Subject: Washer for 96-well plates

Hello,

We sell test kits to clinics and small laboratories. Between the steps of an assay their staff rinse 96-well plates by hand, and the results vary. We need a bench machine that empties and refills the wells. Labs often fill only part of a plate, in rows of twelve or columns of eight, and only those wells may be washed. Changing from one to the other must need no tools.

The plates are standard: 127.76 x 85.48 x 14.35 mm, flat wells 6.8 mm wide and 10.85 mm deep at 9 mm pitch, with A1 centred 14.38 and 11.24 mm from the edges. Each well gets 50 to 300 µl from any of three bottles, and at most 2 µl may stay behind. The lines must be rinsed without a plate being spoiled. The bottles are ours, on silicone hose of 4 mm bore. Staff choose the program on the machine.

It stands on a bench space 560 mm wide and 520 mm deep, fittings included, under a shelf 600 mm above the bench. One person carries it, so 13 kg at most. Opening the lid or pressing a plate home should take no more than 5 N, and the raised lid must stay up. Someone will lean on the plate or the washing parts with 40 N; nothing may bend for good. A hand caught by a moving part must not feel more than 60 N, lid open or shut.

Rooms are at 5 to 40 °C. Staff wipe everything with 70% ethanol. A spilt plate or a leaking hose must never wet the electrics. Mains is 100 to 240 V through a standard IEC C14 inlet.

We expect 1,000 a year at a middle price. Our maker is an instrument workshop with hand assembly. The budget covers one large tool; small tooling is fine.

Regards

## Design

**What the wells ask for**

A well has a floor of 36 mm² (π x 3.4²), so 2 µl is a film only 0.055 mm deep. The suction tips must therefore touch the floor. Only filled rows or columns may be washed, which rules out a comb over all 96 wells; that would also need 192 needles. I use one row of twelve needle pairs, and a second head of eight for a plate turned lengthwise.

The other cases are 40 N leaning on the plate's front edge or on the head, a hand caught in either drive, and liquid running loose inside the housing.

**Move the plate, not the comb**

A travelling comb would drag its lift, motor and two hoses along. Instead the plate travels on a carrier and the comb only rises and falls. Twelve columns need 99 mm, plus the way from the loading place, so the carrier has 138 mm of travel. The last column lies 3 mm before the stop.

The carrier's nest is two crossed pockets, 128.4 x 86.2 mm, so the plate fits either way with 0.64 and 0.72 mm of play. At the loading place a trough lies under the needles for priming and rinsing. The plate then stands 0.8 mm clear of the head's pins and goes straight down.

**A head that rests on the wells**

A head fixed to the lift would need its height held within that 0.055 mm film; a gap of 0.1 mm leaves 3.6 µl. So the head hangs by two pins in upright slots of a 5 mm stainless arm. When the tips land, the arm goes on down and only the head's weight, about 1.6 N, bears on the plate. If the needles land on the rim by mistake, the head rises 17.4 mm at full lift travel. The slots reach 20 mm above the pin axes, so it stays hung.

The front pin is 6.5 mm and the rear slot 5.8 mm, so the head goes on one way round. It lifts off by hand for cleaning or exchange.

The head is acetal, 24 x 32 x 128 mm, with a supply bore and a suction bore. Passages leave low in the bores so the head can be blown empty. Needles are 316 tube ground to 2.02 mm and pressed into 2.00 mm reamed seats, without glue in the liquid path.

**Two weak drives instead of an interlock**

The carrier runs on 8 mm rods, driven by a belt that moves 40 mm a turn. Its 0.28 N m motor could push with 280 / 6.37 = 44 N; the controller gives it half current, for 22 N.

The lift uses a screw of 2 mm lead, which holds the head up without power. The carrier's motor on that screw would push with over 300 N. A flat motor of 0.04 N m gives about 45 N at a friction of 0.15, and 30 N at the two thirds of its current that the controller allows, so I fit no lid switch.

**One pump, three bottles**

Three pumps would weigh 0.69 kg. One pump with three valves on a common block weighs about 0.53 kg. The price is a shared gallery, which must be rinsed into the trough when the liquid changes. A fourth valve, behind the pump, cuts off the dose and stops siphoning. A vacuum pump empties the air from the sealed waste bottle through a water-repellent filter on its cap, and room pressure drives the liquid there.

**Keeping liquid off the mains**

Pumps and valves stand left of a full-length stainless partition, sealed at its foot. Three slots in the floor drain that side. Under the carrier lies a deck with 6 mm lips on three sides; a spill leaves over its front edge, 6 mm ahead of the base. The control board and power supply stand 4.5 mm above the deck's lips.

**A lid under a shelf**

A lid hinged at the back edge would stand about 640 mm high when open. With the hinges 212 mm from the front, the grip never passes 503 mm.

The lid weighs about 3.9 N with its centre some 140 mm from the hinge, so it pulls with 0.55 N m. Two friction hinges give 0.4 N m together. They hold it at 100°, where the weight pulls with only about 0.13 N m, and a lug on each hinge stops it there. Pushed on with 5 N at the grip, the lid bends the hinges' 2.5 mm straps with 5 x 286 / 2 / 14.6 = 49 MPa, a quarter of the steel's yield. Opening takes (0.55 + 0.4) / 0.286 = 3.3 N at the grip, 3.5 N at most.

**Where the one tool goes**

The housing gets the mould: ABS painted white, 3 mm thick, with 0.5 to 1° of draft. The large openings in its walls run out at the rim, and only the vents need a slide; the six screw holes in the left and rear walls are drilled, and two of them milled out to slots. The lid is 3 mm copolyester, laser-cut and bent hot with large radii.

The base is 2 mm coated steel. At 3 mm it would weigh 1.9 kg more and break the mass limit. Deck, arm, partition, lift frame and supply bridge are also cut and folded, so their holes keep clear of the bends. Carrier, heads and valve block are milled from acetal; slide, lift block and rod supports are aluminium with their bores reamed in one set-up. The long head bores are drilled from both ends. Pins and plugs are turned.

Motors, pumps, valves, screen, hinges, rods, bushes, belt and the enclosed 100 to 240 V supply are bought.

**Order of assembly**

1. Clinch nuts and standoffs into the base; fit feet, board, rear fittings, valves, supply and pumps.
2. Fit partition and deck; seal both.
3. Build both drives as one unit on the bench, then screw it to the floor. Add carrier, springs and arm.
4. Press the needles, close the head and hang it on the arm. Lay hoses and wires.
5. Fit screen and lid to the housing, lower it over the base and screw it on.

**Check against the brief**

- Rows of twelve, columns of eight, exchange without tools: met; the two hoses are changed over by hand. The spare head has no storage place in the machine.
- Three bottles, 4 mm hose, rinsing without a plate: met.
- Program chosen on the machine: to be tested; the touchscreen is there, its software is still to be written.
- 2 µl residue: to be tested. The row is rigid, so a warped plate leaves some tips off the floor, and a flat tip may seal itself on a flat one. As 0.055 mm of gap already uses up the 2 µl, each needle needs some spring of its own before release, unless the plates' warp is shown to be smaller, and the tips need notches in any case; the model has neither notch nor spring.
- 50 to 300 µl: to be tested. At 10 ml/s, twelve doses of 50 µl take only 0.06 s, so the valve's timing matters.
- Space: met with plugs and outside hoses. With the lid opened to 100° the machine is 502 mm wide and 476 mm high, with the grip 265 mm above the hinges at 211 mm. From the grip's forward swing to the housing's back it is 465 mm deep, which leaves 55 mm. A hose turns within 10 + 20 + 4 = 34 mm, for its barb, its bend and half its width; the plugs in the box are angled and stand out 45 mm at most, so 510 mm in all. Laid right back, the lid would make the sweep about 542 mm deep, hence the stop at 100°. A vacuum filter behind the machine would leave 520 - 506 = 14 mm, too little for a hose to turn, hence its place on the waste bottle.
- 13 kg: met by estimate, 11.4 kg.
- 5 N for lid and plate: lid met at 3.5 N; plate about 3.3 N, an estimate to be tested.
- Lid stays up: met at 100°. Below some 65 to 70° it sinks shut.
- 40 N on the plate's front edge: to be tested. The carrier's bracket sees 40 x 190 / 142 = 54 MPa at its screw holes, the front rod 220 MPa (hardened steel), and both hold. The floor beside one support sees about 100 MPa, but only if the moment spreads over some 50 mm of sheet.
- 40 N on the head: arm and lift frame hold it downwards; all on the front pin, it gives 82 MPa in the arm under the rear slot and about 55 MPa in the frame. The floor is to be tested as above. Sideways at the head's front end the arm holds too, with 40 x 100 / 27.1 = 148 MPa under the same slot. At 4 mm it would see 40 x 100 / 17.3 = 231 MPa, just over the steel's yield; the thicker arm costs 1 mm of the room between pins and plate. Missed on a bare needle: pushed sideways at its tip, a long one sees 40 x 17 / 0.76 = 895 MPa and bends. A guard would have to dodge each plate; how is still to be worked out, and the model has none. So a question to the buyer before release: may a bent needle be a spare part?
- 60 N on a hand: to be measured. At full current the carrier's motor would push with 44 N, and the blow of the moving carrier comes on top; the lift's 45 N depends on the screw's friction. At 0.1 it would be 58 N. So the carrier's motor runs at half current, for 22 N, and the lift's at two thirds, for 39 N at that friction; test that no steps are lost.
- 5 to 40 °C: to be tested. Over 20 K the housing grows about 0.6 mm more than the base. The two screws under its right side leave it only (5 - 3.9) / 2 = 0.55 mm each way, so their bores in posts and deck must go to 5.5 mm, for 0.8 mm. The two rear holes there are slots 5.5 mm long, so the rear screws have 1 mm of play between them; round holes would give only 0.5 mm.
- Ethanol: materials chosen for it; paint and lid to be tested.
- Leaks and spills: drained by layout, but not yet met. The partition ends 74 mm below the housing's roof, so a burst hose can spray over it, and the pumps' motors, the valves' coils and most of the screen's back are on the wet side. The partition must be closed up to the roof and round the head's hoses, and motors, coils and the screen's back hooded or bought sealed; then to be tested with water.
- Mains and inlet: met by the bought units.
- One large tool: met, the housing's mould.
- Middle price at 1,000 a year: not costed; parts and hours of hand assembly are still to be worked out.

design.py (build123d, millimetres) builds the pieces and their assembly, and ends with product, the parts list, where each made piece names the folder of its shop programs. Its other words: bodies: what moves as one, the first standing still; joins: how the copies of a body hold; joints: a tree, each at 0 in the pose drawn; after: joints that move first; holds_by: the pair that keeps a setting, or hand, or load; loose: taken away before the rest moves; stops: copies that meet at the end of a range; loops: pins that close a linkage; couples: gears, screws, belts and cables; springs: their two ends; cables: drawn only; order: each copy with the way it comes from, and how far; show: about six seconds of the product at work; comes_out: pulls right out; beside: lies by the product; bends: pressed aside as the other moves; in_place: wound, tied or threaded where it sits; yearly: how many are made in a year; spec: the ratings, loads, sizes and flows of such a product. Part 1 of 3:

FILE: design.py
"""Benchtop ELISA strip washer: a carrier steps a 96-well plate under a floating head of 12 or 8 channels."""
from functools import cache
from math import asin, cos, degrees, radians, sin, tan

from build123d import *


# Housing
WIDTH, DEPTH, RIM, TOP = 500, 386, 24, 208
WALL, DRAFT, SEAT_DRAFT = 3, 1, 0.5
KNEE, SLOPE = 131, 35
KNEE_R, BROW_R, BACK_R, EDGE_R = 15, 40, 10, 7
LEAN = tan(radians(DRAFT))
KNEE_Y = (KNEE - RIM) * LEAN
BROW_Y = KNEE_Y + (TOP - KNEE) / tan(radians(SLOPE))
SEAT_X, SEAM_Y = (177, 483), 214  # the recess that the cover lies in
BUMPER, BUMPER_X = (6, 1, 30), (182.5, 479)
BAY_X, BAY_Y, SHELF_Z = (188, 475), 182, 196
VENT, VENT_PITCH, VENT_FIRST = (15, 2.5), (22.5, 12), (57, 47)
VENT_ROWS = [6, 7, 8] + [10] * 11
EAR_W, EAR_X, EAR_BOSS, EAR_PILOT = 16, 468, (9, 15), (3.1, 13)
PANEL_NOTCH = (32, 468, 110)
LEFT_SCREWS, REAR_SCREWS = [(70, 17), (320, 17)], [(x, v) for x in (20, 480) for v in (25, 90)]

# Cover, grip, hinges and screen
COVER_T, COVER_W, COVER_X = 3, 303, sum(SEAT_X) / 2
COVER_OPEN, HINGE_LUG = 100, 9  # a lug of this height on each hinge stops the cover there
GRIP_W, GRIP_L, GRIP_Z, GRIP_TENON = 66, 28, 47, 50
BAR, BAR_PITCH = (62, 5, 2), 10.5
HINGE_W, HINGE_L, HINGE_T, KNUCKLE_W, HINGE_SPAN = 40, 22, 3, 14, 154
HINGE_TORQUE = 0.2
HINGE_Y, HINGE_Z = SEAM_Y - 1.5, TOP + HINGE_T
HINGE_X = [COVER_X - HINGE_SPAN / 2, COVER_X + HINGE_SPAN / 2]
LEAF_HOLES, STRAP_HOLES = [(-13, -13), (13, -13)], [(0, -7), (0, -16)]
SCREEN, SCREEN_LIT, SCREEN_X, SCREEN_UP = (154, 94), (128, 72), 91, 64
SCREEN_BODY, WINDOW, GASKET_T, GASKET_SET = (138, 77, 14), (140, 82), 3, 2
GASKET = (SCREEN[0] - 2, SCREEN[1] - 2, 5), (WINDOW[0] + 1, WINDOW[1] + 1, 1)
CLAMP_X, CLAMP_HOLE, CLAMP_SPAN = 55, 28, 94

# Chassis
BASE_T, THIN, THICK = 2, 1.5, 3
FLOOR, POST_H, POST_HOLES = RIM + BASE_T, 6, {3: 4.2, 4: 7.1}
EAR_POST, EAR_PLAY, FLANGE_GAP = 8, 5, 1.5  # outside; its bore and the gap at the right flange let the housing grow and shrink
CLINCH_HOLE, CLINCH_BODY = 5.4, (7.9, 2)  # self-clinching nut M4
DECK_Z, DRY_Z = RIM + POST_H + THIN, RIM + 18  # board and supply stand above the brim of the deck
DECK_X, DECK_Y, DECK_LIP, DECK_CORNER = (138, 486), (8, 189), 6, 4
BASE_FRONT = DECK_Y[0] + DECK_CORNER + 2  # behind the deck's drip edge
DECK_POSTS, EAR_POSTS = [[(x, y) for y in (45, 165)] for x in (200, EAR_X)]
FEET = [(x, y) for x in (24, WIDTH - 24) for y in (24, DEPTH - 24)]
PARTITION_X, PARTITION_Y, PARTITION_H, KERB = 134, (BASE_FRONT, 378), 105, (125, 60)  # the low front part: its end and height
PARTITION_SCREWS = [(PARTITION_X - 14, y) for y in (50, 210, 320)]
DRAIN, DRAINS, BEAD = (50, 8), [(75, y) for y in (50, 187, 330)], 3
WIRE_HOLE, GROMMET_D = (325, 100), 16

# SBS plate and wells 96; the SBS nest takes it either way round
PLATE, PLATE_H, WELL_DEPTH, PITCH, A1 = (127.76, 85.48), 14.35, 10.85, 9, (14.38, 11.24)
NEST_L, NEST_W, NEST_Z, CARRIER_H, LEAD_IN = 128.4, 86.2, 6, 12, 1
NESTS = [(NEST_W, NEST_L), (NEST_L, NEST_W)]
RELIEF_D, CLIP_SET, CLIP_T, CLIP_W = 9, 11, 0.3, 6
RELIEFS = [(x, side * (w / 2 - 2)) for l, w in NESTS for x in (2, l - 2) for side in (-1, 1) if (x, w) != (2, NEST_W)]
CLIPS = [(NEST_W, -50.5), (NEST_W, 50.5), (NEST_L, -28), (NEST_L, 28)]
TROUGH_X, TROUGH, TROUGH_Z = -21, (118, 14), 3
CARRIER_OUTLINE = [(-32, -70, 8), (102, -70, 5), (102, -49, 6), (145, -49, 5), (145, 49, 5), (102, 49, 6), (102, 70, 5), (-32, 70, 8)]
CARRIER_SCREWS = [(x, y) for x in (-12, 12) for y in (-20, 40)]

# Wash heads; the origin lies on the underside, between the two rows of needles
HEAD_X, HEAD_Y, HEAD_Z = 293, 95, 89
HEAD_W, HEAD_H, HEAD_END, HEAD_CHAMFER = 24, 32, 14.5, 1.5
STRIP, STRIP_PLAY, STRIP_SCREWS = (11, 76, 3.5), 0.4, [(0, -31), (0, 31)]
SPARE_AT = (250, 420)  # the 8-channel head lies behind the machine
BORES = [(-2.4, 6.5, 3.5), (1.4, 18, 6.8)]  # x, z and diameter of supply and suction; liquid sweeps the air out of the narrow one
BORE_REACH, BORE_STEP = 10, 0.5  # a bore steps down where it is ten diameters deep
PORT_Y, BARB_M, PLUG_M, PLUG_DEPTH = [PITCH, -PITCH], 6, 8, 12
PORT_TAP, RING_SEAT = {BARB_M: 6.5, PLUG_M: 9.5}, (2.4, 0.8)  # the seat: wider than the thread, deep
NEEDLE_D, NEEDLE_LEAD = 2.02, (1.8, 1.2)  # ground; the lead-in at the inner end
DISPENSE, SUCTION, NOZZLE = (0.6, 9), (1, 29), (1.2, 4)  # bore and length; the short needle tapers, so that no drop hangs on it
DISPENSE_AT, SUCTION_AT = (-1.4, -5), (1.4, -17)  # x and tip: the short needles stay above the wells
SEAT_D, PASSAGES = 2, (0.8, 1.6)  # each needle is pressed into a reamed seat, against the shoulder of its passage
SEAT_DRILL, SEAT_LEFT = 1.9, 0.5  # the reamer stops short of that shoulder
PIN_Y, PIN_Z, PIN_D, PIN_PLAY = (-36, 36), 11, (6.5, 5), 0.2  # the thick front pin passes only its own slot
SLOT_PLAY = (0.3, 0.8)  # the front slot locates, the rear one only bears
PIN_FACE, PIN_HEAD, PIN_THREAD = 9, (12, 3), 7.5
PLUG_HEAD, PLUG_THREAD, PLUG_NOSE, DRIVE_SLOT = (11.5, 3.5), 7.5, 6.4, (1.5, 1.2)
ARM_X, ARM_Z, ARM_H, ARM_T = HEAD_X + (HEAD_W + PIN_PLAY) / 2, 99, 21, 5
BLADE_Z = HEAD_Z + 2  # beside the head the arm is deeper; its slots keep the pins over 19 mm of float

# Carrier drive
NEST_X, CARRIER_Z, TRAVEL = HEAD_X - TROUGH_X, 44, (-136, 2)
SLIDE_X, SLIDE_Y, SLIDE = NEST_X + 43, 221, (44, 60, 20)
SLIDE_BACK = SLIDE[1] / 2
ROD_D, ROD_FIT, ROD_SPAN, BUSH, MOUTH = 8, 0.02, 34, (12, 12), 0.4
ROD_Z, SLIDE_SCREWS, BRACKET_W, BRACKET_T = CARRIER_Z + SLIDE[2] / 2, [(-14, 0), (14, 0)], 42, 5
FRAME_Z, SUPPORT_T, SUPPORT_W, SUPPORT_SCREWS = 69, 12, 50, [(0, -7), (0, 7)]
SUPPORT_X = [SLIDE_X + TRAVEL[0] - (SLIDE[0] + SUPPORT_T) / 2, SLIDE_X + TRAVEL[1] + (SLIDE[0] + SUPPORT_T) / 2]
ROD_L = SUPPORT_X[1] - SUPPORT_X[0] + SUPPORT_T  # flush with both supports, which sets their spacing
ROW_A = TROUGH_X + SUCTION_AT[0] - A1[1]  # carrier travel that centres the first row under the suction needles
PULLEY_D, BELT_W, BELT_T, BELT_GROOVE, BELT_TURN = 12.2, 6, 1.4, (6.4, 1.1), 40  # GT2, 20 teeth
PULLEY_X, IDLER_X = 160, 405
PULLEY_Y = SLIDE_Y + SLIDE_BACK - BELT_GROOVE[1] + BELT_T + PULLEY_D / 2
BELT_SCREWS, IDLER_W, POST_D, JOURNAL_D, CLIP_GROOVE = (-6.5, 6.5), 8.6, 10, 4.96, (4, 0.8)
POST_L = FRAME_Z - ROD_Z - IDLER_W / 2 - 0.2
MOTOR_W, MOTOR_L, MOTOR_BOSS, SHAFT_IN = 42, 34, 22, 14  # NEMA 17
MOTOR_HOLES = [(x, y) for x in (-15.5, 15.5) for y in (-15.5, 15.5)]
SENSOR_HOLES = (-9.5, 9.5)

# Lift
LIFT_X, LIFT_Y, LIFT, LEAD = 336, 213, (-25, 2), 2
LIFT_MOTOR_L, LIFT_TORQUE = 20, 40
LIFT_ROD_L, MOTOR_FLOAT = 70, 0.4  # the motor centres itself on the nut before its screws are tightened
BLOCK, BLOCK_NOTCH, LIFT_SPAN, NUT_BORE, NUT_HOLES = (72, 24, 36), (26, 7), 52, 10.4, [(-8, 0), (8, 0)]
BLOCK_Z = FRAME_Z + THICK - LIFT[0]
FRAME_TOP, WEB_Y, WEB_X = BLOCK_Z + BLOCK[2] + LIFT[1], 244, (282, 376)
ARM_SCREWS, FLAG_SCREWS, FLAG_Z = (-11, 13), (-8, 8), 18  # the arm's left screw keeps clear of its bend
ARM_SCREW_Z = ARM_Z + ARM_H / 2 - BLOCK_Z

# Rear panel, as x and height over the rim
PANEL_H, MANIFOLD_AT = 100, (80, 54)  # three inlets, for hoses of 4 mm bore from the wash bottles
BULKHEADS = [(107, 22), (73, 22), (42, 22)]  # to the waste bottle, vacuum from the filter on its cap, exhaust
SOCKET_AT, FAN_AT, SWITCH_AT, INLET_AT = (160, 54), (315, 52), (395, 66), (440, 66)
FAN_HOLES, INLET_HOLES = [(x, v) for x in (-20, 20) for v in (-20, 20)], [(-20, 0), (20, 0)]
INLET_CUT, SWITCH_CUT = (27.5, 31.5), (13, 19.4)

# Mains switch; its origin lies on the rocker's pivot. In each pole a sprung plunger throws a contact blade over centre
SWITCH_DEPTH, POLE_X, SWITCH_PLAY = 14, (-3, 3), 0.06
SWITCH_POCKETS = [(16, 3), (7, 8.5)]  # length and depth, for the rocker and for its stem
ROCK, ROCKER_W, ROCKER_STEM, TRUNNION = 20, 10, 5.2, (2, 12)
TAB_W, TAB_T, TAB_PITCH, FULCRUM = 2.8, 0.8, 6, 10.5  # the blade rocks on the middle terminal, this far behind the pivot
SWITCH_TABS = [(x, y) for y in (0, -TAB_PITCH) for x in POLE_X]  # two from the inlet, two to the supply
CONTACT_T, CONTACT_PAD, CONTACT_SEAT, FORK = 1, 1.5, 4, (1.8, 4.6)  # the plunger's ball sits in a fork, above the fulcrum
PLUNGER_D, PLUNGER_NECK = 2.4, (1.4, 1.5)
SPRING_WIRE, SPRING_RATE, SPRING_FREE, SPRING_FITTED, SPRING_SEAT = 0.35, 2, 7, 5, 2.5  # the rate in N/mm
CONTACT_TILT = degrees(asin(FULCRUM / CONTACT_SEAT * sin(radians(ROCK / 2)))) - ROCK / 2
PLUNGER_REACH = CONTACT_SEAT * sin(radians(CONTACT_TILT)) / sin(radians(ROCK / 2))

# Valve manifold; its origin lies at the middle inlet, on the face against the panel
MANIFOLD, MANIFOLD_Z, VALVE_X = (84, 35, 29), -10, (-27, 0, 27)
INLET_DEPTH, SEAT_Y, RETURN_Y, GALLERY_Y, ORIFICE_D, OUTLET_X = 16, -14, -20.5, -22.5, 3, 13.5
VALVE_HOLES, MANIFOLD_SCREWS, VALVE_LIFT = [(-9.5, -9.5), (9.5, 9.5)], (-13.5, 13.5), 1.5
MANIFOLD_TOP = MANIFOLD_Z + MANIFOLD[2]

# Pumps, supply and board
LIQUID_PUMP, VACUUM_PUMP = (32, 60), (42, 75)  # motor diameter and length
LIQUID_AT, VACUUM_AT = (70, 104), (62, 215)
SHUT_OFF_AT, SHUT_OFF, SHUT_OFF_HOLES = (160, 105), (26, 20, 16), [(-8, 0), (8, 0)]  # the dispense valve, at y and z on the partition
SUPPLY, SUPPLY_AT, SUPPLY_HOLES = (99, 97, 30), (390, 327), [(-28, 0), (27, 0)]
BRIDGE, BRIDGE_FOOT = (96, 60), 18
BRIDGE_HOLES = [(side * (BRIDGE[0] / 2 + 11), 0) for side in (-1, 1)]
EARTH_AT = (465, 325)
BOARD, BOARD_AT = (140, 80, 1.6), (225, 329)
BOARD_HOLES = [(x, y) for x in (-65, 0, 65) for y in (-35, 35)]
OUTPUTS = ["liquid pump", "vacuum pump", "valve 1", "valve 2", "valve 3", "dispense valve"]
PLUGS = {"supply": (62, -8), "fan": (62, 14), "carrier motor": (-22, -33), "lift motor": (18, -33), "carrier home": (36, -33),
         "lift home": (51, -33), "screen": (18, 33), "levels": (-22, 33), **{name: (-63, 10 * k - 25) for k, name in enumerate(OUTPUTS)}}

THREAD_PITCH, TAP_DRILL, CLEAR = {3: 0.5, 4: 0.7, 6: 1, 8: 1.25}, {3: 2.5, 4: 3.3, 6: 5, 8: 6.8}, {3: 3.4, 4: 4.5}
TAP_DEPTH = {"plastic": 8.5, "manifold": 7, "nut": 7.5, "arm": 9.5, "flag": 5.5, "belt": 5.5, "idler": 6.5, "support": 9, "strip": 5.5}
UP, DOWN = (Align.CENTER, Align.CENTER, Align.MIN), (Align.CENTER, Align.CENTER, Align.MAX)
FLIP = Rot(180, 0, 0)
REAR = Plane((0, DEPTH - WALL, RIM), (1, 0, 0), (0, -1, -LEAN))  # outside of the rear panel, z inward
LEFT = Plane((WALL, 0, RIM), (0, 1, 0), (1, 0, -LEAN))  # outside of the left flange, z inward
FACIA = Plane(Pos(SCREEN_X, KNEE_Y, KNEE) * Rot(SLOPE, 0, 0) * Pos(0, SCREEN_UP))


def shifted(points, x, y):
    return [(x + u, y + v) for u, v in points]


def pair(span):
    return -span / 2, span / 2


def channels(count):
    return [(k - (count - 1) / 2) * PITCH for k in range(count)]


def head_end(count):
    return channels(count)[-1] + HEAD_END


def rounded(*corners):
    """A polygon from corners (x, y) or (x, y, radius)."""
    with BuildSketch() as sketch:
        Polygon(*[c[:2] for c in corners], align=None)
        for x, y, r in (c for c in corners if len(c) == 3):
            fillet(sketch.vertices().sort_by_distance((x, y, 0))[0], r)
    return sketch.sketch


def symmetric(*half):
    """A polygon from the corners of its right half."""
    return rounded(*half, *[(-x, y) for x, y in half[::-1] if x])


def prism(plane, section, start, end):
    """A section on Plane.XY, YZ or XZ, drawn out from start to end along the third axis."""
    way = Vector(*map(abs, plane.z_dir))
    with BuildPart() as part:
        with BuildSketch(Plane(way * start, plane.x_dir, plane.z_dir)):
            add(section)
        extrude(amount=end - start, dir=way)
    return part.part


def bent(t, r, *middle):
    """The section of a sheet t thick along its middle line, with inside radius r."""
    points = [Vector(p) for p in middle]
    ways = [(b - a).normalized() for a, b in zip(points, points[1:])]
    left, right = [], []
    for point, a, b in zip(points, ways[:1] + ways, ways + ways[-1:]):
        mitre, turn = Vector(0, 0, 1).cross(a + b) * (t / 2 / (1 + a.dot(b))), a.cross(b).Z
        for side, p, outer in ((left, point + mitre, turn < 0), (right, point - mitre, turn > 0)):
            side.append((p.X, p.Y) if a == b else (p.X, p.Y, r + t * outer))
    return rounded(*left, *right[::-1])


def holes(plane, points, d, depth=None):
    """Cuts holes into the piece from the plane: to a depth, or through a sheet."""
    with Locations(plane), Locations(*points):
        Cylinder(d / 2, depth or 4 * THICK, align=DOWN if depth else Align.CENTER, mode=Mode.SUBTRACT)


def tapped(plane, points, d, depth):
    """Cuts blind threads, drilled three pitches deeper."""
    holes(plane, points, d, depth)
    holes(plane, points, TAP_DRILL[d], depth + 3 * THREAD_PITCH[d])


def ports(plane, points, d, depth):
    """Cuts threaded ports with a seat for an O-ring of 1 mm cord."""
    holes(plane, points, d + RING_SEAT[0], RING_SEAT[1])
    holes(plane, points, d, PORT_TAP[d])
    holes(plane, points, TAP_DRILL[d], depth)


def seats(plane, points, d, length):
    """Cuts through bores with a lead-in at both mouths."""
    bore = turned((0, 0), (d + 2 * MOUTH, 0), (d, -MOUTH), (d, MOUTH - length), (d + 2 * MOUTH, -length), (0, -length))
    add([plane.location * Pos(*p) * bore for p in points], mode=Mode.SUBTRACT)


def turned(*profile):
    """A body of revolution about z from points (diameter, z)."""
    with BuildPart() as part:
        with BuildSketch(Plane.XZ):
            Polygon(*[(d / 2, z) for d, z in profile], align=None)
        revolve(axis=Axis.Z)
    return part.part


def tube(d, bore, length):
    return turned((bore, 0), (d, 0), (d, length), (bore, length))


# Housing and cover
@cache
def side_view(inset):
    below = 20
    view = rounded((-below * LEAN, RIM - below), (DEPTH + below * LEAN, RIM - below), (DEPTH - (TOP - RIM) * LEAN, TOP, BACK_R),
                   (BROW_Y, TOP, BROW_R), (KNEE_Y, KNEE, KNEE_R))
    with BuildSketch() as sketch:
        add(view)
        if inset:
            offset(amount=-inset)
    return sketch.sketch


def front_view(x0, x1, draft):
    """All between x0 and x1 at the rim, leaning in by the draft."""
    lean = tan(radians(draft))
    corners = [(x0 - RIM * lean, 0), (x1 + RIM * lean, 0), (x1 - TOP * lean, TOP + RIM), (x0 + TOP * lean, TOP + RIM)]
    return prism(Plane.XZ, rounded(*corners), -10, DEPTH + 10)


@cache
def hull(inset):
    """The housing as a solid: its outside, or with an inset the room in it."""
    core = prism(Plane.YZ, side_view(COVER_T + BUMPER[1] + inset), 0, WIDTH)
    back, seam, shelf = BAY_Y + inset, SEAM_Y + inset, SHELF_Z - inset
    upper = [(seam, shelf), (seam + (TOP + 5 - shelf) * LEAN, TOP + 5), (-5, TOP + 5)]
    with BuildPart() as seat:
        add(prism(Plane.YZ, rounded((-5, RIM - 5), (seam, RIM - 5), *upper), 0, WIDTH))
        add(front_view(SEAT_X[0] - inset, SEAT_X[1] + inset, -SEAT_DRAFT), mode=Mode.INTERSECT)
        add(core, mode=Mode.SUBTRACT)
    with BuildPart() as bay:
        add(prism(Plane.YZ, rounded((-5, DECK_Z), (back, DECK_Z), (back + (shelf - DECK_Z) * LEAN, shelf), *upper), 0, WIDTH))
        add(front_view(BAY_X[0] - inset, BAY_X[1] + inset, -DRAFT), mode=Mode.INTERSECT)
    with BuildPart() as part:
        add(prism(Plane.YZ, side_view(inset), -5, WIDTH + 5))
        add(front_view(inset, WIDTH - inset, DRAFT), mode=Mode.INTERSECT)
        fillet([e for e in part.edges() if e.bounding_box().size.X < 10 and e.center().Z > RIM], EDGE_R - inset)
        split(bisect_by=Plane.XY.offset(RIM))
        add([seat.part, bay.part], mode=Mode.SUBTRACT)
    return part.part


def notch(u0, u1, top, r):
    """An opening that runs out at the rim, with draft."""
    flare = top * 2 * LEAN
    return rounded((u0 - flare, 0), (u1 + flare, 0), (u1, top, r), (u0, top, r))


def vents():
    with BuildPart() as part:
        with BuildSketch(Plane.YZ.offset(WIDTH)):
            with Locations(*shifted([(c * VENT_PITCH[0], r * VENT_PITCH[1]) for c, rows in enumerate(VENT_ROWS) for r in range(rows)], *VENT_FIRST)):
                SlotOverall(*VENT)
        extrude(amount=-2.5 * WALL)
    return part.part


def ears():
    """Two lugs at the foot of the bay's right wall, whose bosses take screws from below."""
    with BuildPart() as part:
        with BuildSketch(Plane.XY.offset(DECK_Z)):
            for x, y in EAR_POSTS:
                add(rounded((x - 6, y - EAR_W / 2, 5), (BAY_X[1] + 1, y - EAR_W / 2), (BAY_X[1] + 1, y + EAR_W / 2), (x - 6, y + EAR_W / 2, 5)))
        extrude(amount=WALL)
        with Locations(*[(x, y, DECK_Z) for x, y in EAR_POSTS]):
            Cone(EAR_BOSS[0] / 2, EAR_BOSS[0] / 2 - EAR_BOSS[1] * LEAN, EAR_BOSS[1], align=UP)
    return part.part


def ear_pilots():
    return [Pos(x, y, DECK_Z) * turned((0, 0), (EAR_PILOT[0] + 0.2, 0), EAR_PILOT, (0, EAR_PILOT[1])) for x, y in EAR_POSTS]


HINGE_SCREWS = [p for x in HINGE_X for p in shifted(STRAP_HOLES, x, HINGE_Y)]


def housing_moulding():
    """The shell before its vents and the screw holes in its left and rear walls."""
    with BuildPart() as part:
        add(hull(0))
        add(hull(WALL), mode=Mode.SUBTRACT)
        add(prism(Plane.XZ, rounded((BAY_X[0] - 1, 0), (BAY_X[1] + 1, 0), (BAY_X[1], DECK_Z + 0.5), (BAY_X[0], DECK_Z + 0.5)), 0, 8), mode=Mode.SUBTRACT)
        # The carrier's bracket and the head's arm pass through the back wall, the carrier and the hoses through the left one
        for opening in (notch(196, 384, 48, 4), notch(239, 356, 93, 4), notch(298, 316, 124, 4)):
            add(prism(Plane.XZ, opening, BAY_Y - 1, BAY_Y + 3 * WALL), mode=Mode.SUBTRACT)
        for opening in (notch(HEAD_Y - 74, HEAD_Y + 74, 73, 6), notch(HEAD_Y - 14, HEAD_Y + 14, 124, 12)):  # one opening
            add(prism(Plane.YZ, opening, BAY_X[0] - 2 * WALL, BAY_X[0] + 1), mode=Mode.SUBTRACT)
        add(prism(Plane.XZ, notch(*PANEL_NOTCH, 8), DEPTH - 3 * WALL, DEPTH + 1), mode=Mode.SUBTRACT)
        with BuildSketch(Plane(FACIA.origin - (0, 0, 40))):
            Rectangle(WINDOW[0] + 80 * LEAN, WINDOW[1] * cos(radians(SLOPE)) + 80 * LEAN)
        extrude(amount=80, taper=DRAFT, mode=Mode.SUBTRACT)
        add(ears())
        add(ear_pilots(), mode=Mode.SUBTRACT)
        holes(Plane.XY.offset(SHELF_Z), HINGE_SCREWS, CLEAR[3])
    return part.part


def make_housing():
    with BuildPart() as part:
        add(housing_moulding())
        add(vents(), mode=Mode.SUBTRACT)
        holes(LEFT, LEFT_SCREWS, CLEAR[4])
        holes(REAR, REAR_SCREWS[:2], CLEAR[4])
        with BuildSketch(REAR), Locations(*REAR_SCREWS[2:]):
            SlotOverall(CLEAR[4] + 1, CLEAR[4])  # lets the housing grow and shrink
        extrude(amount=2 * THICK, both=True, mode=Mode.SUBTRACT)
    return part.part


GRIP = Plane(Pos(COVER_X, (GRIP_Z - RIM) * LEAN, GRIP_Z) * Rot(-DRAFT, 0, 0))
COVER_SCREWS = [p for x in HINGE_X for p in shifted(LEAF_HOLES, x, HINGE_Y)]


def make_cover():
    with BuildPart() as part:
        with BuildSketch(Plane.YZ.offset(COVER_X)):
            add(side_view(0))
            add(side_view(COVER_T), mode=Mode.SUBTRACT)
            add(rounded((-5, RIM + 5 * LEAN), (10, RIM - 10 * LEAN), (SEAM_Y - 1, RIM), (SEAM_Y - 1, TOP + 5), (-5, TOP + 5)), mode=Mode.INTERSECT)
        extrude(amount=COVER_W / 2, both=True)
        holes(Plane.XY.offset(TOP), COVER_SCREWS, CLEAR[3])
        with BuildSketch(Plane.XY.offset(TOP)), Locations(*[(x, SEAM_Y - 1) for x in HINGE_X]):
            RectangleRounded(KNUCKLE_W + 4, 9, 2)
        extrude(amount=-COVER_T, mode=Mode.SUBTRACT)
        with BuildSketch(GRIP.location * Plane.XZ.location):
            SlotCenterToCenter(GRIP_TENON, COVER_T + 0.2)
        extrude(amount=2 * COVER_T, both=True, mode=Mode.SUBTRACT)
    return part.part


def make_grip():
    w, tenon = GRIP_W / 2, GRIP_TENON / 2
    outline = rounded((-w, -GRIP_L, 2), (w, -GRIP_L, 2), (w, 0), (tenon, 0), (tenon, COVER_T), (-tenon, COVER_T), (-tenon, 0), (-w, 0))
    return prism(Plane.XY, outline, *pair(COVER_T))


def make_grip_bar():
    with BuildPart() as part:
        Box(*BAR, align=UP)
    return part.part


def make_screen_gasket():
    with BuildPart() as part:
        with BuildSketch():
            RectangleRounded(*GASKET[0])
            RectangleRounded(*GASKET[1], mode=Mode.SUBTRACT)
        extrude(amount=GASKET_T)
    return part.part


def make_screen_clamp():
    """A strap across the screen's back, whose legs bear on the inside of the housing."""
    y, z = CLAMP_SPAN / 2, -SCREEN_BODY[2] - THIN / 2
    with BuildPart() as part:
        add(prism(Plane.YZ, bent(THIN, THIN, (-y, -WALL), (-y, z), (y, z), (y, -WALL)), *pair(16)))
        holes(Plane.XY.offset(z), [(0, -CLAMP_HOLE), (0, CLAMP_HOLE)], CLEAR[3])
    return part.part


# Chassis
def pump_holes(motor):
    return [(x, y) for x in pair(motor[0] + 14) for y in (0, motor[1])]


CARRIER_SENSOR = (SLIDE_X + 4, SLIDE_Y + SLIDE_BACK + THIN / 2)
LIFT_SENSOR = (LIFT_X - BLOCK[0] / 2 - THIN / 2, BLOCK_Z + FLAG_Z + 4)
FRAME_SCREWS = [p for x in SUPPORT_X for p in shifted(SUPPORT_SCREWS, x, SLIDE_Y)]
BOARD_POSTS = shifted(BOARD_HOLES, *BOARD_AT)
PUMP_SCREWS = shifted(pump_holes(LIQUID_PUMP), *LIQUID_AT) + shifted(pump_holes(VACUUM_PUMP), *VACUUM_AT)
SENSOR_SCREWS = shifted([(0, y) for y in SENSOR_HOLES], *CARRIER_SENSOR)
BRIDGE_SCREWS = shifted(BRIDGE_HOLES, *SUPPLY_AT)
FLOOR_NUTS = FEET + PARTITION_SCREWS + BRIDGE_SCREWS
FAN_SCREWS, INLET_SCREWS = shifted(FAN_HOLES, *FAN_AT), shifted(INLET_HOLES, *INLET_AT)


def make_base():
    """The floor with two side flanges and the rear panel, which lean as the housing's walls do. Slots drain the wet side."""
    z, side, rear = RIM + BASE_T / 2, WALL + BASE_T / 2, DEPTH - WALL - BASE_T / 2
    right = WIDTH - side - FLANGE_GAP

    def leaning(u, way, height):
        return u + way * height * LEAN, RIM + height

    with BuildPart() as part:
        across = bent(BASE_T, BASE_T, leaning(side, 1, 26), leaning(side, 1, 1), leaning(right, -1, 1), leaning(right, -1, 15))
        add(prism(Plane.XZ, across, BASE_FRONT, DEPTH - 11))
        add(prism(Plane.YZ, bent(BASE_T, BASE_T, (BASE_FRONT, z), leaning(rear, -1, 1), leaning(rear, -1, PANEL_H)), 11, WIDTH - 11))
        floor = Plane.XY.offset(z)
        for points, d in ((FLOOR_NUTS, CLINCH_HOLE), ([EARTH_AT], 4), (DECK_POSTS, POST_HOLES[4]), (EAR_POSTS, EAR_POST), (BOARD_POSTS, POST_HOLES[3]),
                          (PUMP_SCREWS + SENSOR_SCREWS, CLEAR[3]), (FRAME_SCREWS, CLEAR[4])):
            holes(floor, points, d)
        with BuildSketch(floor), Locations(*DRAINS):
            SlotOverall(*DRAIN)
        extrude(amount=BASE_T, both=True, mode=Mode.SUBTRACT)
        holes(LEFT, LEFT_SCREWS, CLINCH_HOLE)
        for points, d in ((REAR_SCREWS, CLINCH_HOLE), (FAN_SCREWS, CLEAR[4]), (INLET_SCREWS, CLEAR[3]), (BULKHEADS, 8.2), ([SOCKET_AT], 12.2),
                          (shifted([(x, 0) for x in VALVE_X], *MANIFOLD_AT), 15), (shifted([(x, 0) for x in MANIFOLD_SCREWS], *MANIFOLD_AT), CLEAR[3])):
            holes(REAR, points, d)
        with BuildSketch(REAR):
            for at, size in ((INLET_AT, INLET_CUT), (SWITCH_AT, SWITCH_CUT)):
                with Locations(at):
                    Rectangle(*size)
            for k, length in enumerate((24, 38, 44, 46, 44, 38, 24)):
                with Locations((FAN_AT[0], FAN_AT[1] + 6.5 * (k - 3))):
                    SlotOverall(length, 4)
        extrude(amount=2 * BASE_T, both=True, mode=Mode.SUBTRACT)
    return part.part


def make_deck():
    """The bay's floor, a tray with lips on three sides: spills leave over its front edge, ahead of the base."""
    z, lip, (x0, x1), (y0, y1), t = DECK_Z - THIN / 2, DECK_Z + DECK_LIP, DECK_X, DECK_Y, THIN / 2
    with BuildPart() as part:
        add(prism(Plane.YZ, bent(THIN, THIN, (y0 + t, RIM), (y0 + t, z), (y1 - t, z), (y1 - t, lip)), x0 + DECK_CORNER, x1 - DECK_CORNER))
        add(prism(Plane.XZ, bent(THIN, THIN, (x0 + t, lip), (x0 + t, z), (x1 - t, z), (x1 - t, lip)), y0 + DECK_CORNER, y1 - DECK_CORNER))
        holes(Plane.XY.offset(z), DECK_POSTS, CLEAR[4])
        holes(Plane.XY.offset(z), EAR_POSTS, EAR_PLAY)
    return part.part


DECK_CORNERS = [Pos(x, DECK_Y[1], DECK_Z - THIN) * Rot(0, 0, turn) for x, turn in zip(DECK_X, (0, -90))]


def make_corner_seal():
    """Sealant that closes a rear corner of the deck."""
    with BuildPart() as part:
        Box(DECK_CORNER + BEAD, DECK_CORNER + BEAD, THIN + DECK_LIP, align=(Align.MIN, Align.MAX, Align.MIN))
        add(DECK_CORNERS[0].inverse() * make_deck(), mode=Mode.SUBTRACT)
    return part.part


def make_partition():
    """Parts pumps and valves from the electrics over the whole floor; the head's hoses cross its low front part."""
    z, top, (end, low) = FLOOR + THIN / 2, FLOOR + PARTITION_H, KERB
    with BuildPart() as part:
        add(prism(Plane.XZ, bent(THIN, THIN, (PARTITION_X - 22, z), (PARTITION_X, z), (PARTITION_X, top)), *PARTITION_Y))
        add(prism(Plane.YZ, rounded((0, FLOOR + low), (end, FLOOR + low, 6), (end, top), (0, top)), PARTITION_X - THIN, PARTITION_X + THIN), mode=Mode.SUBTRACT)
        holes(Plane.XY.offset(z), PARTITION_SCREWS, CLEAR[4])
        holes(Plane.YZ.offset(PARTITION_X), [WIRE_HOLE], GROMMET_D)
        holes(Plane.YZ.offset(PARTITION_X), shifted(SHUT_OFF_HOLES, *SHUT_OFF_AT), CLEAR[3])
    return part.part


def make_partition_seal():
    """A bead of sealant along the partition's foot and up the rear panel."""
    top, inner = RIM + PANEL_H, PARTITION_Y[1] - BEAD
    foot, head = (DEPTH - WALL - BASE_T - (z - RIM) * LEAN for z in (FLOOR, top))
    bead = rounded((BASE_FRONT, FLOOR), (foot, FLOOR, BASE_T), (head, top), (inner, top), (inner, FLOOR + BEAD), (BASE_FRONT, FLOOR + BEAD))
    with BuildPart() as part:
        add(prism(Plane.YZ, bead, PARTITION_X - THIN / 2, PARTITION_X + BEAD))
        add(make_partition(), mode=Mode.SUBTRACT)
    return part.part


def make_supply_bridge():
    """Bears the mains supply clear of the floor."""
    x, low, high = BRIDGE[0] / 2, THIN / 2, DRY_Z - FLOOR - THIN / 2
    with BuildPart() as part:
        add(prism(Plane.XZ, bent(THIN, THIN, (-x - BRIDGE_FOOT, low), (-x, low), (-x, high), (x, high), (x, low), (x + BRIDGE_FOOT, low)), *pair(BRIDGE[1])))
        holes(Plane.XY.offset(high), SUPPLY_HOLES, CLEAR[3])
        holes(Plane.XY.offset(low), BRIDGE_HOLES, CLEAR[4])
    return part.part


# Carrier and its drive
CLIP_SCREWS = shifted(CLIPS, CLIP_SET, 0)
NEST_SCREWS = shifted(CARRIER_SCREWS, SLIDE_X - NEST_X, 0)
BRACKET_M4 = shifted(CARRIER_SCREWS, 0, HEAD_Y) + shifted(SLIDE_SCREWS, 0, SLIDE_Y)
COUNTERSINK = 9.4


def make_carrier():
    top = Plane.XY.offset(CARRIER_H)
    with BuildPart() as part:
        add(prism(Plane.XY, rounded(*CARRIER_OUTLINE), 0, CARRIER_H))
        for length, width in NESTS:
            with Locations((length / 2, 0, NEST_Z)):
                Box(length, width, CARRIER_H, align=UP, mode=Mode.SUBTRACT)
            with BuildSketch(Plane((length / 2, 0, CARRIER_H))):
                RectangleRounded(length + 2 * LEAD_IN, width + 2 * LEAD_IN, 2 * LEAD_IN)
            extrude(amount=-LEAD_IN, taper=45, mode=Mode.SUBTRACT)
        holes(top, RELIEFS, RELIEF_D, CARRIER_H - NEST_Z)
        holes(top, CLIPS, RELIEF_D, CARRIER_H)  # room for the springs; the nest drains through them
        with BuildSketch(Plane((TROUGH_X, 0, TROUGH_Z))):
            SlotOverall(*TROUGH, rotation=90)
        extrude(amount=CARRIER_H, mode=Mode.SUBTRACT)
        tapped(top, CLIP_SCREWS, 3, TAP_DEPTH["plastic"])
        with Locations(*[(x, y, NEST_Z) for x, y in NEST_SCREWS]):
            CounterSinkHole(CLEAR[4] / 2, COUNTERSINK / 2, counter_sink_angle=90)
    return part.part


def make_plate_spring():
    """A hump whose sloping leg leads the plate in; its nose stands 0.7 into the plate's flange."""
    root = Vector(-4.2, CLIP_T / 2)
    hump = root + Vector(9.5, 0).rotate(Axis.Z, 120)
    nose = hump + Vector(13.1, 0).rotate(Axis.Z, 255)
    tail = nose + Vector(3, 0).rotate(Axis.Z, 300)
    with BuildPart() as part:
        add(prism(Plane.XZ, bent(CLIP_T, 4 * CLIP_T, (4.5, CLIP_T / 2), root, hump, nose, tail), *pair(CLIP_W)))
        holes(Plane.XY.offset(CLIP_T), [(0, 0)], CLEAR[3], CLIP_T)
    return part.part


def make_carrier_bracket():
    y0, y1, w = HEAD_Y - 32, SLIDE_Y + SLIDE[1] / 2, BRACKET_W / 2
    with BuildPart() as part:
        add(prism(Plane.XY, rounded((-w, y0, 4), (w, y0, 4), (w, y1, 4), (-w, y1, 4)), 0, BRACKET_T))
        holes(Plane.XY, BRACKET_M4, 4)
    return part.part


def make_slide():
    back = Plane((0, SLIDE_BACK, 0), (1, 0, 0), (0, 1, 0))
    with BuildPart() as part:
        Box(*SLIDE)
        seats(Plane.YZ.offset(SLIDE[0] / 2), [(y, 0) for y in pair(ROD_SPAN)], BUSH[0], SLIDE[0])
        with Locations(*[(x, y, SLIDE[2] / 2) for x, y in SLIDE_SCREWS]):
            CounterBoreHole(CLEAR[4] / 2, 4, BRACKET_T)
        with Locations(back):
            Box(SLIDE[0], *BELT_GROOVE, align=DOWN, mode=Mode.SUBTRACT)
        tapped(back, [(0, z) for z in BELT_SCREWS], 3, TAP_DEPTH["belt"])
    return part.part


def make_rod_support():
    height = FRAME_Z - FLOOR
    with BuildPart() as part:
        Box(SUPPORT_T, SUPPORT_W, height, align=UP)
        holes(Plane.YZ.offset(SUPPORT_T / 2), [(y, ROD_Z - FLOOR) for y in pair(ROD_SPAN)], ROD_D + ROD_FIT, SUPPORT_T)
        holes(Plane.XY.offset(height), [(0, y) for y in pair(ROD_SPAN)], 4, FRAME_Z - ROD_Z)
        for face in (Plane.XY.offset(height), Plane(FLIP)):
            tapped(face, SUPPORT_SCREWS, 4, TAP_DEPTH["support"])
    return part.part


def make_belt_clamp():
    """Squeezes the belt into the slide's groove; its tail is the flag of the home sensor."""
    tail = FLOOR + 5 - ROD_Z
    with BuildPart() as part:
        add(prism(Plane.XZ, rounded((-12, 11, 2), (-12, -11, 2), (-5, -11), (-5, tail), (5, tail), (5, -11), (12, -11, 2), (12, 11, 2)), 0, THIN))
        holes(Plane.XZ, [(0, z) for z in BELT_SCREWS], CLEAR[3])
    return part.part


POST_GROOVE = POST_L + IDLER_W + 0.4
POST_END = POST_GROOVE + CLIP_GROOVE[1] + 1.5


def make_idler_post():
    with BuildPart() as part:
        add(turned((0, 0), (POST_D, 0), (POST_D, -POST_L), (JOURNAL_D, -POST_L), (JOURNAL_D, 0.3 - POST_END), (JOURNAL_D - 0.6, -POST_END), (0, -POST_END)))
        add(Pos(0, 0, -POST_GROOVE - CLIP_GROOVE[1]) * tube(POST_D, *CLIP_GROOVE), mode=Mode.SUBTRACT)
        tapped(Plane.XY, [(0, 0)], 4, TAP_DEPTH["idler"])
    return part.part


# Lift
LIFT_RODS = [(LIFT_X + x, LIFT_Y) for x in pair(LIFT_SPAN)]
FLAG_FACE = Plane((-BLOCK[0] / 2, 0, FLAG_Z), (0, 1, 0), (-1, 0, 0))
LIFT_SENSOR_SCREWS = shifted([(x, 0) for x in SENSOR_HOLES], *LIFT_SENSOR)


def make_drive_frame():
    """Bridges the rod supports, bears the carrier's motor and idler, and rises into the lift's U-shaped seat."""
    front, z0, z1, web = SLIDE_Y - SLIDE[1] / 2, FRAME_Z + THICK / 2, FRAME_TOP + THICK / 2, WEB_Y + THICK / 2
    x0, x1, waist = PULLEY_X - 22, IDLER_X + 13, WEB_Y - 8
    with BuildPart() as part:
        outline = rounded((x0, front, 4), (x1, front, 4), (x1, PULLEY_Y + 11, 4), (WEB_X[1] + 8, PULLEY_Y + 11, 4), (WEB_X[1] + 8, waist, 2),
                          (PULLEY_X + 22, waist, 4), (PULLEY_X + 22, PULLEY_Y + 22, 4), (x0, PULLEY_Y + 22, 4))
        add(prism(Plane.XY, outline, FRAME_Z, FRAME_Z + THICK))
        add(prism(Plane.YZ, bent(THICK, THICK, (waist, z0), (web, z0), (web, z1), (front, z1)), *WEB_X))
        for z, motor, play in ((z0, (PULLEY_X, PULLEY_Y), 0.2), (z1, (LIFT_X, LIFT_Y), MOTOR_FLOAT)):
            holes(Plane.XY.offset(z), [motor], MOTOR_BOSS + 2 * play)
            holes(Plane.XY.offset(z), shifted(MOTOR_HOLES, *motor), 3 + 2 * play)
        holes(Plane.XY.offset(z1), LIFT_RODS, ROD_D + ROD_FIT)
        holes(Plane.XY.offset(z0), FRAME_SCREWS + LIFT_RODS, CLEAR[4])
        # With the last row under the head, a key reaches the slide's screws and the carrier is set square to the needles
        holes(Plane.XY.offset(z0), shifted(SLIDE_SCREWS, SLIDE_X + ROW_A - 7 * PITCH, SLIDE_Y), 7)
        holes(Plane.XY.offset(z0), shifted(MOTOR_HOLES, LIFT_X, LIFT_Y), 7)  # let a key reach the lift motor's screws
        holes(Plane.XZ.offset(-web), LIFT_SENSOR_SCREWS, 3)
        with BuildSketch(Plane((IDLER_X, PULLEY_Y, FRAME_Z))):
            SlotCenterToCenter(6, CLEAR[4])  # tensions the belt
        extrude(amount=THICK, mode=Mode.SUBTRACT)
    return part.part


def make_lift_block():
    top, step = Plane.XY.offset(BLOCK[2]), Plane.XY.offset(BLOCK[2] - BLOCK_NOTCH[1])
    with BuildPart() as part:
        Box(*BLOCK, align=UP)
        with Locations(top):
            Box(BLOCK_NOTCH[0], BLOCK[1], BLOCK_NOTCH[1], align=DOWN, mode=Mode.SUBTRACT)
        seats(top, [(x, 0) for x in pair(LIFT_SPAN)], BUSH[0], BLOCK[2])
        holes(top, [(0, 0)], NUT_BORE, BLOCK[2])
        tapped(step, NUT_HOLES, 3, TAP_DEPTH["nut"])
        tapped(Plane.XZ.offset(BLOCK[1] / 2), [(x, ARM_SCREW_Z) for x in ARM_SCREWS], 4, TAP_DEPTH["arm"])
        tapped(FLAG_FACE, [(y, 0) for y in FLAG_SCREWS], 3, TAP_DEPTH["flag"])
    return part.part


def make_lift_flag():
    tip = WEB_Y - LIFT_Y - 4.5
    with BuildPart() as part:
        add(prism(Plane.YZ, rounded((-12, -5, 2), (tip, -5), (tip, 5), (-12, 5, 2)), -THIN, 0))
        holes(Plane.YZ, [(y, 0) for y in FLAG_SCREWS], CLEAR[3])
    return part.part


def make_head_arm():
    x, y, front, top = ARM_X + ARM_T / 2, LIFT_Y - BLOCK[1] / 2 - ARM_T / 2, HEAD_Y + PIN_Y[0] - 12, ARM_Z + ARM_H
    heel = HEAD_Y + PIN_Y[1] + 16
    blade = rounded((front, BLADE_Z, 3), (heel, BLADE_Z), (heel + 16, ARM_Z), (front, ARM_Z))
    with BuildPart() as part:
        add(prism(Plane.XY, bent(ARM_T, ARM_T, (x, front), (x, y), (LIFT_X + ARM_SCREWS[1] + 8, y)), ARM_Z, top))
        add(prism(Plane.YZ, blade, ARM_X, ARM_X + ARM_T))
        holes(Plane.XZ.offset(-y), [(LIFT_X + u, BLOCK_Z + ARM_SCREW_Z) for u in ARM_SCREWS], CLEAR[4])
        for pin, d, play in zip(PIN_Y, PIN_D, SLOT_PLAY):
            y, w, seat = HEAD_Y + pin, (d + play) / 2, HEAD_Z + PIN_Z - d / 2
            slot = rounded((y - w, seat, 2), (y + w, seat, 2), (y + w, top - 1.5), (y + w + 1.5, top), (y - w - 1.5, top), (y - w, top - 1.5))
            add(prism(Plane.YZ, slot, ARM_X, ARM_X + ARM_T), mode=Mode.SUBTRACT)
    return part.part


# Wash heads and valve manifold
NEEDLES = list(zip(BORES, PORT_Y, (DISPENSE, SUCTION), (DISPENSE_AT, SUCTION_AT), PASSAGES))


def head_block(count):
    """Two plugged bores; each needle's passage leaves from the floor of its bore, so that the head blows empty."""
    w, end, under = HEAD_W / 2, head_end(count), Plane((0, 0, 0), (1, 0, 0), (0, 0, -1))
    with BuildPart() as part:
        add(prism(Plane.XZ, rounded((-w, 0), (w - HEAD_CHAMFER, 0), (w, HEAD_CHAMFER), (w, HEAD_H), (-w, HEAD_H)), -end, end))
        for (x, z, bore), y, (_, length), (row, tip), passage in NEEDLES:
            for side in (-1, 1):
                face = Plane((x, side * end, z), (0, 0, 1), (0, side, 0))
                ports(face, [(0, 0)], PLUG_M, PLUG_DEPTH)
                holes(face, [(0, 0)], bore, min(end, PLUG_DEPTH + BORE_REACH * bore))
                holes(face, [(0, 0)], bore - BORE_STEP, end)
            ports(Plane((-w, y, z), z_dir=(-1, 0, 0)), [(0, 0)], BARB_M, x + w)
            for d, depth in ((SEAT_D, length + tip - SEAT_LEFT), (SEAT_DRILL, length + tip), (passage, z)):
                holes(under, [(row, c) for c in channels(count)], d, depth)
        tapped(Plane.YZ.offset(w), [(y, PIN_Z) for y in PIN_Y], 3, TAP_DEPTH["plastic"])
    return part.part


def make_wash_head():
    floor = Plane.XY.offset(HEAD_H - THIN)
    with BuildPart() as part:
        add(head_block(12))
        with BuildSketch(floor):
            RectangleRounded(STRIP[0] + STRIP_PLAY, STRIP[1] + STRIP_PLAY, STRIP[2])
        extrude(amount=THIN, mode=Mode.SUBTRACT)
        tapped(floor, STRIP_SCREWS, 3, TAP_DEPTH["strip"])
    return part.part


def make_short_head():
    """Eight channels, for a plate that lies lengthwise in the nest."""
    return head_block(8)


def make_head_strip():
    with BuildPart() as part:
        with BuildSketch():
            RectangleRounded(*STRIP)
        extrude(amount=THIN)
        holes(Plane.XY, STRIP_SCREWS, CLEAR[3])
    return part.part


def needle_profile(length, *tip):
    return [*tip, (NEEDLE_D, length - NEEDLE_LEAD[1]), (NEEDLE_LEAD[0], length)]


DISPENSE_PROFILE = needle_profile(DISPENSE[1], (NOZZLE[0], 0), (NEEDLE_D, NOZZLE[1]))
SUCTION_PROFILE = needle_profile(SUCTION[1], (NEEDLE_D, 0))


def make_dispense_needle():
    return turned((DISPENSE[0], 0), *DISPENSE_PROFILE, DISPENSE)


def make_suction_needle():
    return turned((SUCTION[0], 0), *SUCTION_PROFILE, SUCTION)


def slotted_screw(profile, relief):
    tip, top, (d, start, width) = profile[0][1], profile[-1][1], relief
    with BuildPart() as part:
        add(turned((0, tip), *profile, (0, top)))
        add(Pos(0, 0, start) * tube(20, d, width), mode=Mode.SUBTRACT)
        with Locations((0, 0, top)):
            Box(20, *DRIVE_SLOT, align=DOWN, mode=Mode.SUBTRACT)
    return part.part


PIN_NECK = ARM_T + PIN_PLAY
# The cone under a pin's head leads it over the arm; a plug's nose fills the end of its bore
PIN_PROFILES = [[(2.2, -PIN_THREAD), (3, 0.4 - PIN_THREAD), (3, 0), (d, 0), (d, PIN_NECK), (PIN_FACE, PIN_NECK),
                 (PIN_HEAD[0], PIN_NECK + (PIN_HEAD[0] - PIN_FACE) / 2), (PIN_HEAD[0], PIN_NECK + PIN_HEAD[1])] for d in PIN_D]
PLUG_PROFILE = [(PLUG_NOSE, 0.5 - PLUG_DEPTH), (PLUG_NOSE, -PLUG_THREAD), (PLUG_M, 0.8 - PLUG_THREAD), (PLUG_M, 0), (PLUG_HEAD[0], 0), PLUG_HEAD]
PIN_RELIEF, PLUG_RELIEF = (2.3, -1.1, 1.1), (6.3, -2.9, 2)  # diameter, from, width


def make_key_pin():
    return slotted_screw(PIN_PROFILES[0], PIN_RELIEF)


def make_head_pin():
    return slotted_screw(PIN_PROFILES[1], PIN_RELIEF)


def make_bore_plug():
    return slotted_screw(PLUG_PROFILE, PLUG_RELIEF)


VALVE_SCREWS = [p for x in VALVE_X for p in shifted(VALVE_HOLES, x, SEAT_Y)]

def make_valve_manifold():
    """Each inlet rises to a valve's seat and returns beside it to one gallery, which feeds the pump."""
    back, top = Plane((0, 0, 0), (1, 0, 0), (0, 1, 0)), Plane.XY.offset(MANIFOLD_TOP)
    orifice = turned((0, MANIFOLD_TOP), (ORIFICE_D, MANIFOLD_TOP), (ORIFICE_D, 1), (0, 0.1))
    with BuildPart() as part:
        with Locations((0, 0, MANIFOLD_Z)):
            Box(*MANIFOLD, align=(Align.CENTER, Align.MAX, Align.MIN))
        ports(back, [(x, 0) for x in VALVE_X], BARB_M, INLET_DEPTH)
        ports(Plane.XZ.offset(MANIFOLD[1]), [(OUTLET_X, 0)], BARB_M, MANIFOLD[1] + GALLERY_Y)
        for end in (-1, 1):
            ports(Plane((end * MANIFOLD[0] / 2, GALLERY_Y, 0), (0, 0, -1), (end, 0, 0)), [(0, 0)], PLUG_M, MANIFOLD[0] if end < 0 else PORT_TAP[PLUG_M])
        with Locations(*[(x, y) for x in VALVE_X for y in (SEAT_Y, RETURN_Y)]):
            add(orifice, mode=Mode.SUBTRACT)
        tapped(top, VALVE_SCREWS, 3, TAP_DEPTH["manifold"])
        tapped(back, [(x, 0) for x in MANIFOLD_SCREWS], 3, TAP_DEPTH["manifold"])
    return part.part


def make_control_board():
    with BuildPart() as part:
        with BuildSketch():
            Rectangle(*BOARD[:2])
        extrude(amount=BOARD[2])
        holes(Plane.XY, BOARD_HOLES, 3.2)
    return part.part


# Bought parts
@cache
def make_screw(d, length):
    """ISO 7380 button head."""
    head, height = 1.9 * d, 0.55 * d
    with BuildPart() as part:
        add(turned((0, -length), (d, -length), (d, 0), (head, 0), (head, 0.2 * height), (0.9 * head, 0.45 * height), (0.45 * head, height), (0, height)))
        with BuildSketch(Plane.XY.offset(height)):
            RegularPolygon(0.32 * d, 6, major_radius=False)
        extrude(amount=-0.6 * height, mode=Mode.SUBTRACT)
    return part.part


def make_countersunk_screw(d, length):
    return turned((0, -length), (d, -length), (d, -0.62 * d), (2.24 * d, 0), (0, 0))


def make_tapping_screw(d, length):
    return turned((0, -length), (0.8, -length), (d, 0.8 * d - length), (d, 0), (1.9 * d, 0), (1.9 * d, 0.48 * d), (1.25 * d, 0.83 * d), (0, 0.83 * d))


def make_set_screw(d, length):
    return turned((0, -length), (0.7 * d, -length), (d, 0.15 * d - length), (d, 0), (0, 0))


def make_nut(d, flats, height):
    with BuildPart() as part:
        with BuildSketch():
            RegularPolygon(flats / 2, 6, major_radius=False)
            Circle(d / 2, mode=Mode.SUBTRACT)
        extrude(amount=height)
    return part.part


def make_lock_nut():
    with BuildPart() as part:
        add(make_nut(3, 5.5, 2.4))
        add(turned((3, 2.4), (5.2, 2.4), (4.4, 4), (3, 4)))
    return part.part


def make_clinch_nut():
    d, height = CLINCH_BODY
    return turned((4, -0.9), (CLINCH_HOLE, -0.9), (CLINCH_HOLE, 0), (d, 0), (d, height), (4, height))


def make_o_ring(bore, cord):
    with BuildPart() as part:
        Torus((bore + cord) / 2, cord / 2)
    return part.part


def make_e_clip():
    with BuildPart() as part:
        add(tube(9, CLIP_GROOVE[0], 0.7))
        with Locations((4, 0, 0)):
            Box(8, 3.3, 2, mode=Mode.SUBTRACT)
    return part.part


def make_ear_post():
    knurl, body, flange = EAR_POST + 0.08, EAR_POST - 0.1, EAR_POST + 2
    return turned((EAR_PLAY, -0.5), (flange, -0.5), (flange, 0), (knurl, 0), (knurl, BASE_T), (body, BASE_T), (body, POST_H), (EAR_PLAY, POST_H))


def make_foot():
    with BuildPart() as part:
        add(turned((CLEAR[4], 0), (26, 0), (23, -RIM), (10, -RIM), (10, -6), (CLEAR[4], -6)))
        fillet(part.edges().group_by(Axis.Z)[0].sort_by(SortBy.RADIUS)[-1], 4)
    return part.part


def make_bumper():
    with BuildPart() as part:
        Box(*BUMPER, align=(Align.CENTER, Align.MAX, Align.MIN))
    return part.part


def make_hinge_strap():
    """The fixed half: pin, middle knuckle and a foot on the shelf under the cover."""
    foot = SHELF_Z - HINGE_Z
    with BuildPart() as part:
        with BuildSketch(Plane.YZ):
            Circle(HINGE_T)
            Polygon((1, 0), (-1.5, 0), (-1.5, foot + HINGE_T), (-20, foot + HINGE_T), (-20, foot), (1, foot), align=None)
            Polygon((0, 0), (2, 0), (4, HINGE_LUG), (-HINGE_LUG / tan(radians(COVER_OPEN)), HINGE_LUG), align=None)  # stops the leaf
        extrude(amount=KNUCKLE_W / 2, both=True)
        Cylinder(1.5, HINGE_W, rotation=(0, 90, 0))
        holes(Plane.XY.offset(foot), STRAP_HOLES, 3)
    return part.part


def make_hinge_leaf():
    w = HINGE_W / 2
    with BuildPart() as part:
        lobes = rounded((-w, 0), (-w, -HINGE_L, 6), (-7, -HINGE_L, 4), (0, 5 - HINGE_L, 5), (7, -HINGE_L, 4), (w, -HINGE_L, 6), (w, 0))
        add(prism(Plane.XY, lobes, -HINGE_T, 0))
        Cylinder(HINGE_T, HINGE_W, rotation=(0, 90, 0))
        Box(KNUCKLE_W + 0.2, 2 * HINGE_T + 0.4, 4 * HINGE_T, mode=Mode.SUBTRACT)
        Cylinder(1.52, HINGE_W, rotation=(0, 90, 0), mode=Mode.SUBTRACT)
        holes(Plane.XY, LEAF_HOLES, 3)
    return part.part


SCREEN_SCREWS = [(x, y) for x in (-CLAMP_X, CLAMP_X) for y in (-CLAMP_HOLE, CLAMP_HOLE)]


def make_screen():
    """The module's frame and electronics; the display is its other part."""
    with BuildPart() as part:
        with BuildSketch(Plane.XY.offset(GASKET_SET)):
            RectangleRounded(*SCREEN, 6)
            Rectangle(*SCREEN_LIT, mode=Mode.SUBTRACT)
        extrude(amount=1.5)
        with Locations((0, 0, GASKET_SET)):
            Box(*SCREEN_BODY[:2], SCREEN_BODY[2] + GASKET_SET, align=DOWN)
        holes(Plane((0, 0, -SCREEN_BODY[2]), (1, 0, 0), (0, 0, -1)), SCREEN_SCREWS, 3, 6)
    return part.part


def make_display():
    with BuildPart() as part:
        Box(*SCREEN_LIT, 1.5, align=UP)
    return part.part


def make_plate():
    with BuildPart() as part:
        with BuildSketch():
            RectangleRounded(*PLATE, 3.2)
        extrude(amount=2.41)
        with BuildSketch():
            RectangleRounded(PLATE[0] - 4, PLATE[1] - 4, 1.5)
        extrude(amount=PLATE_H)
        Box(PLATE[0] - 7, PLATE[1] - 7, 2, align=UP, mode=Mode.SUBTRACT)
        with Locations((0, 0, PLATE_H)), GridLocations(PITCH, PITCH, 12, 8):
            Cylinder(3.4, WELL_DEPTH, align=DOWN, mode=Mode.SUBTRACT)
    return part.part
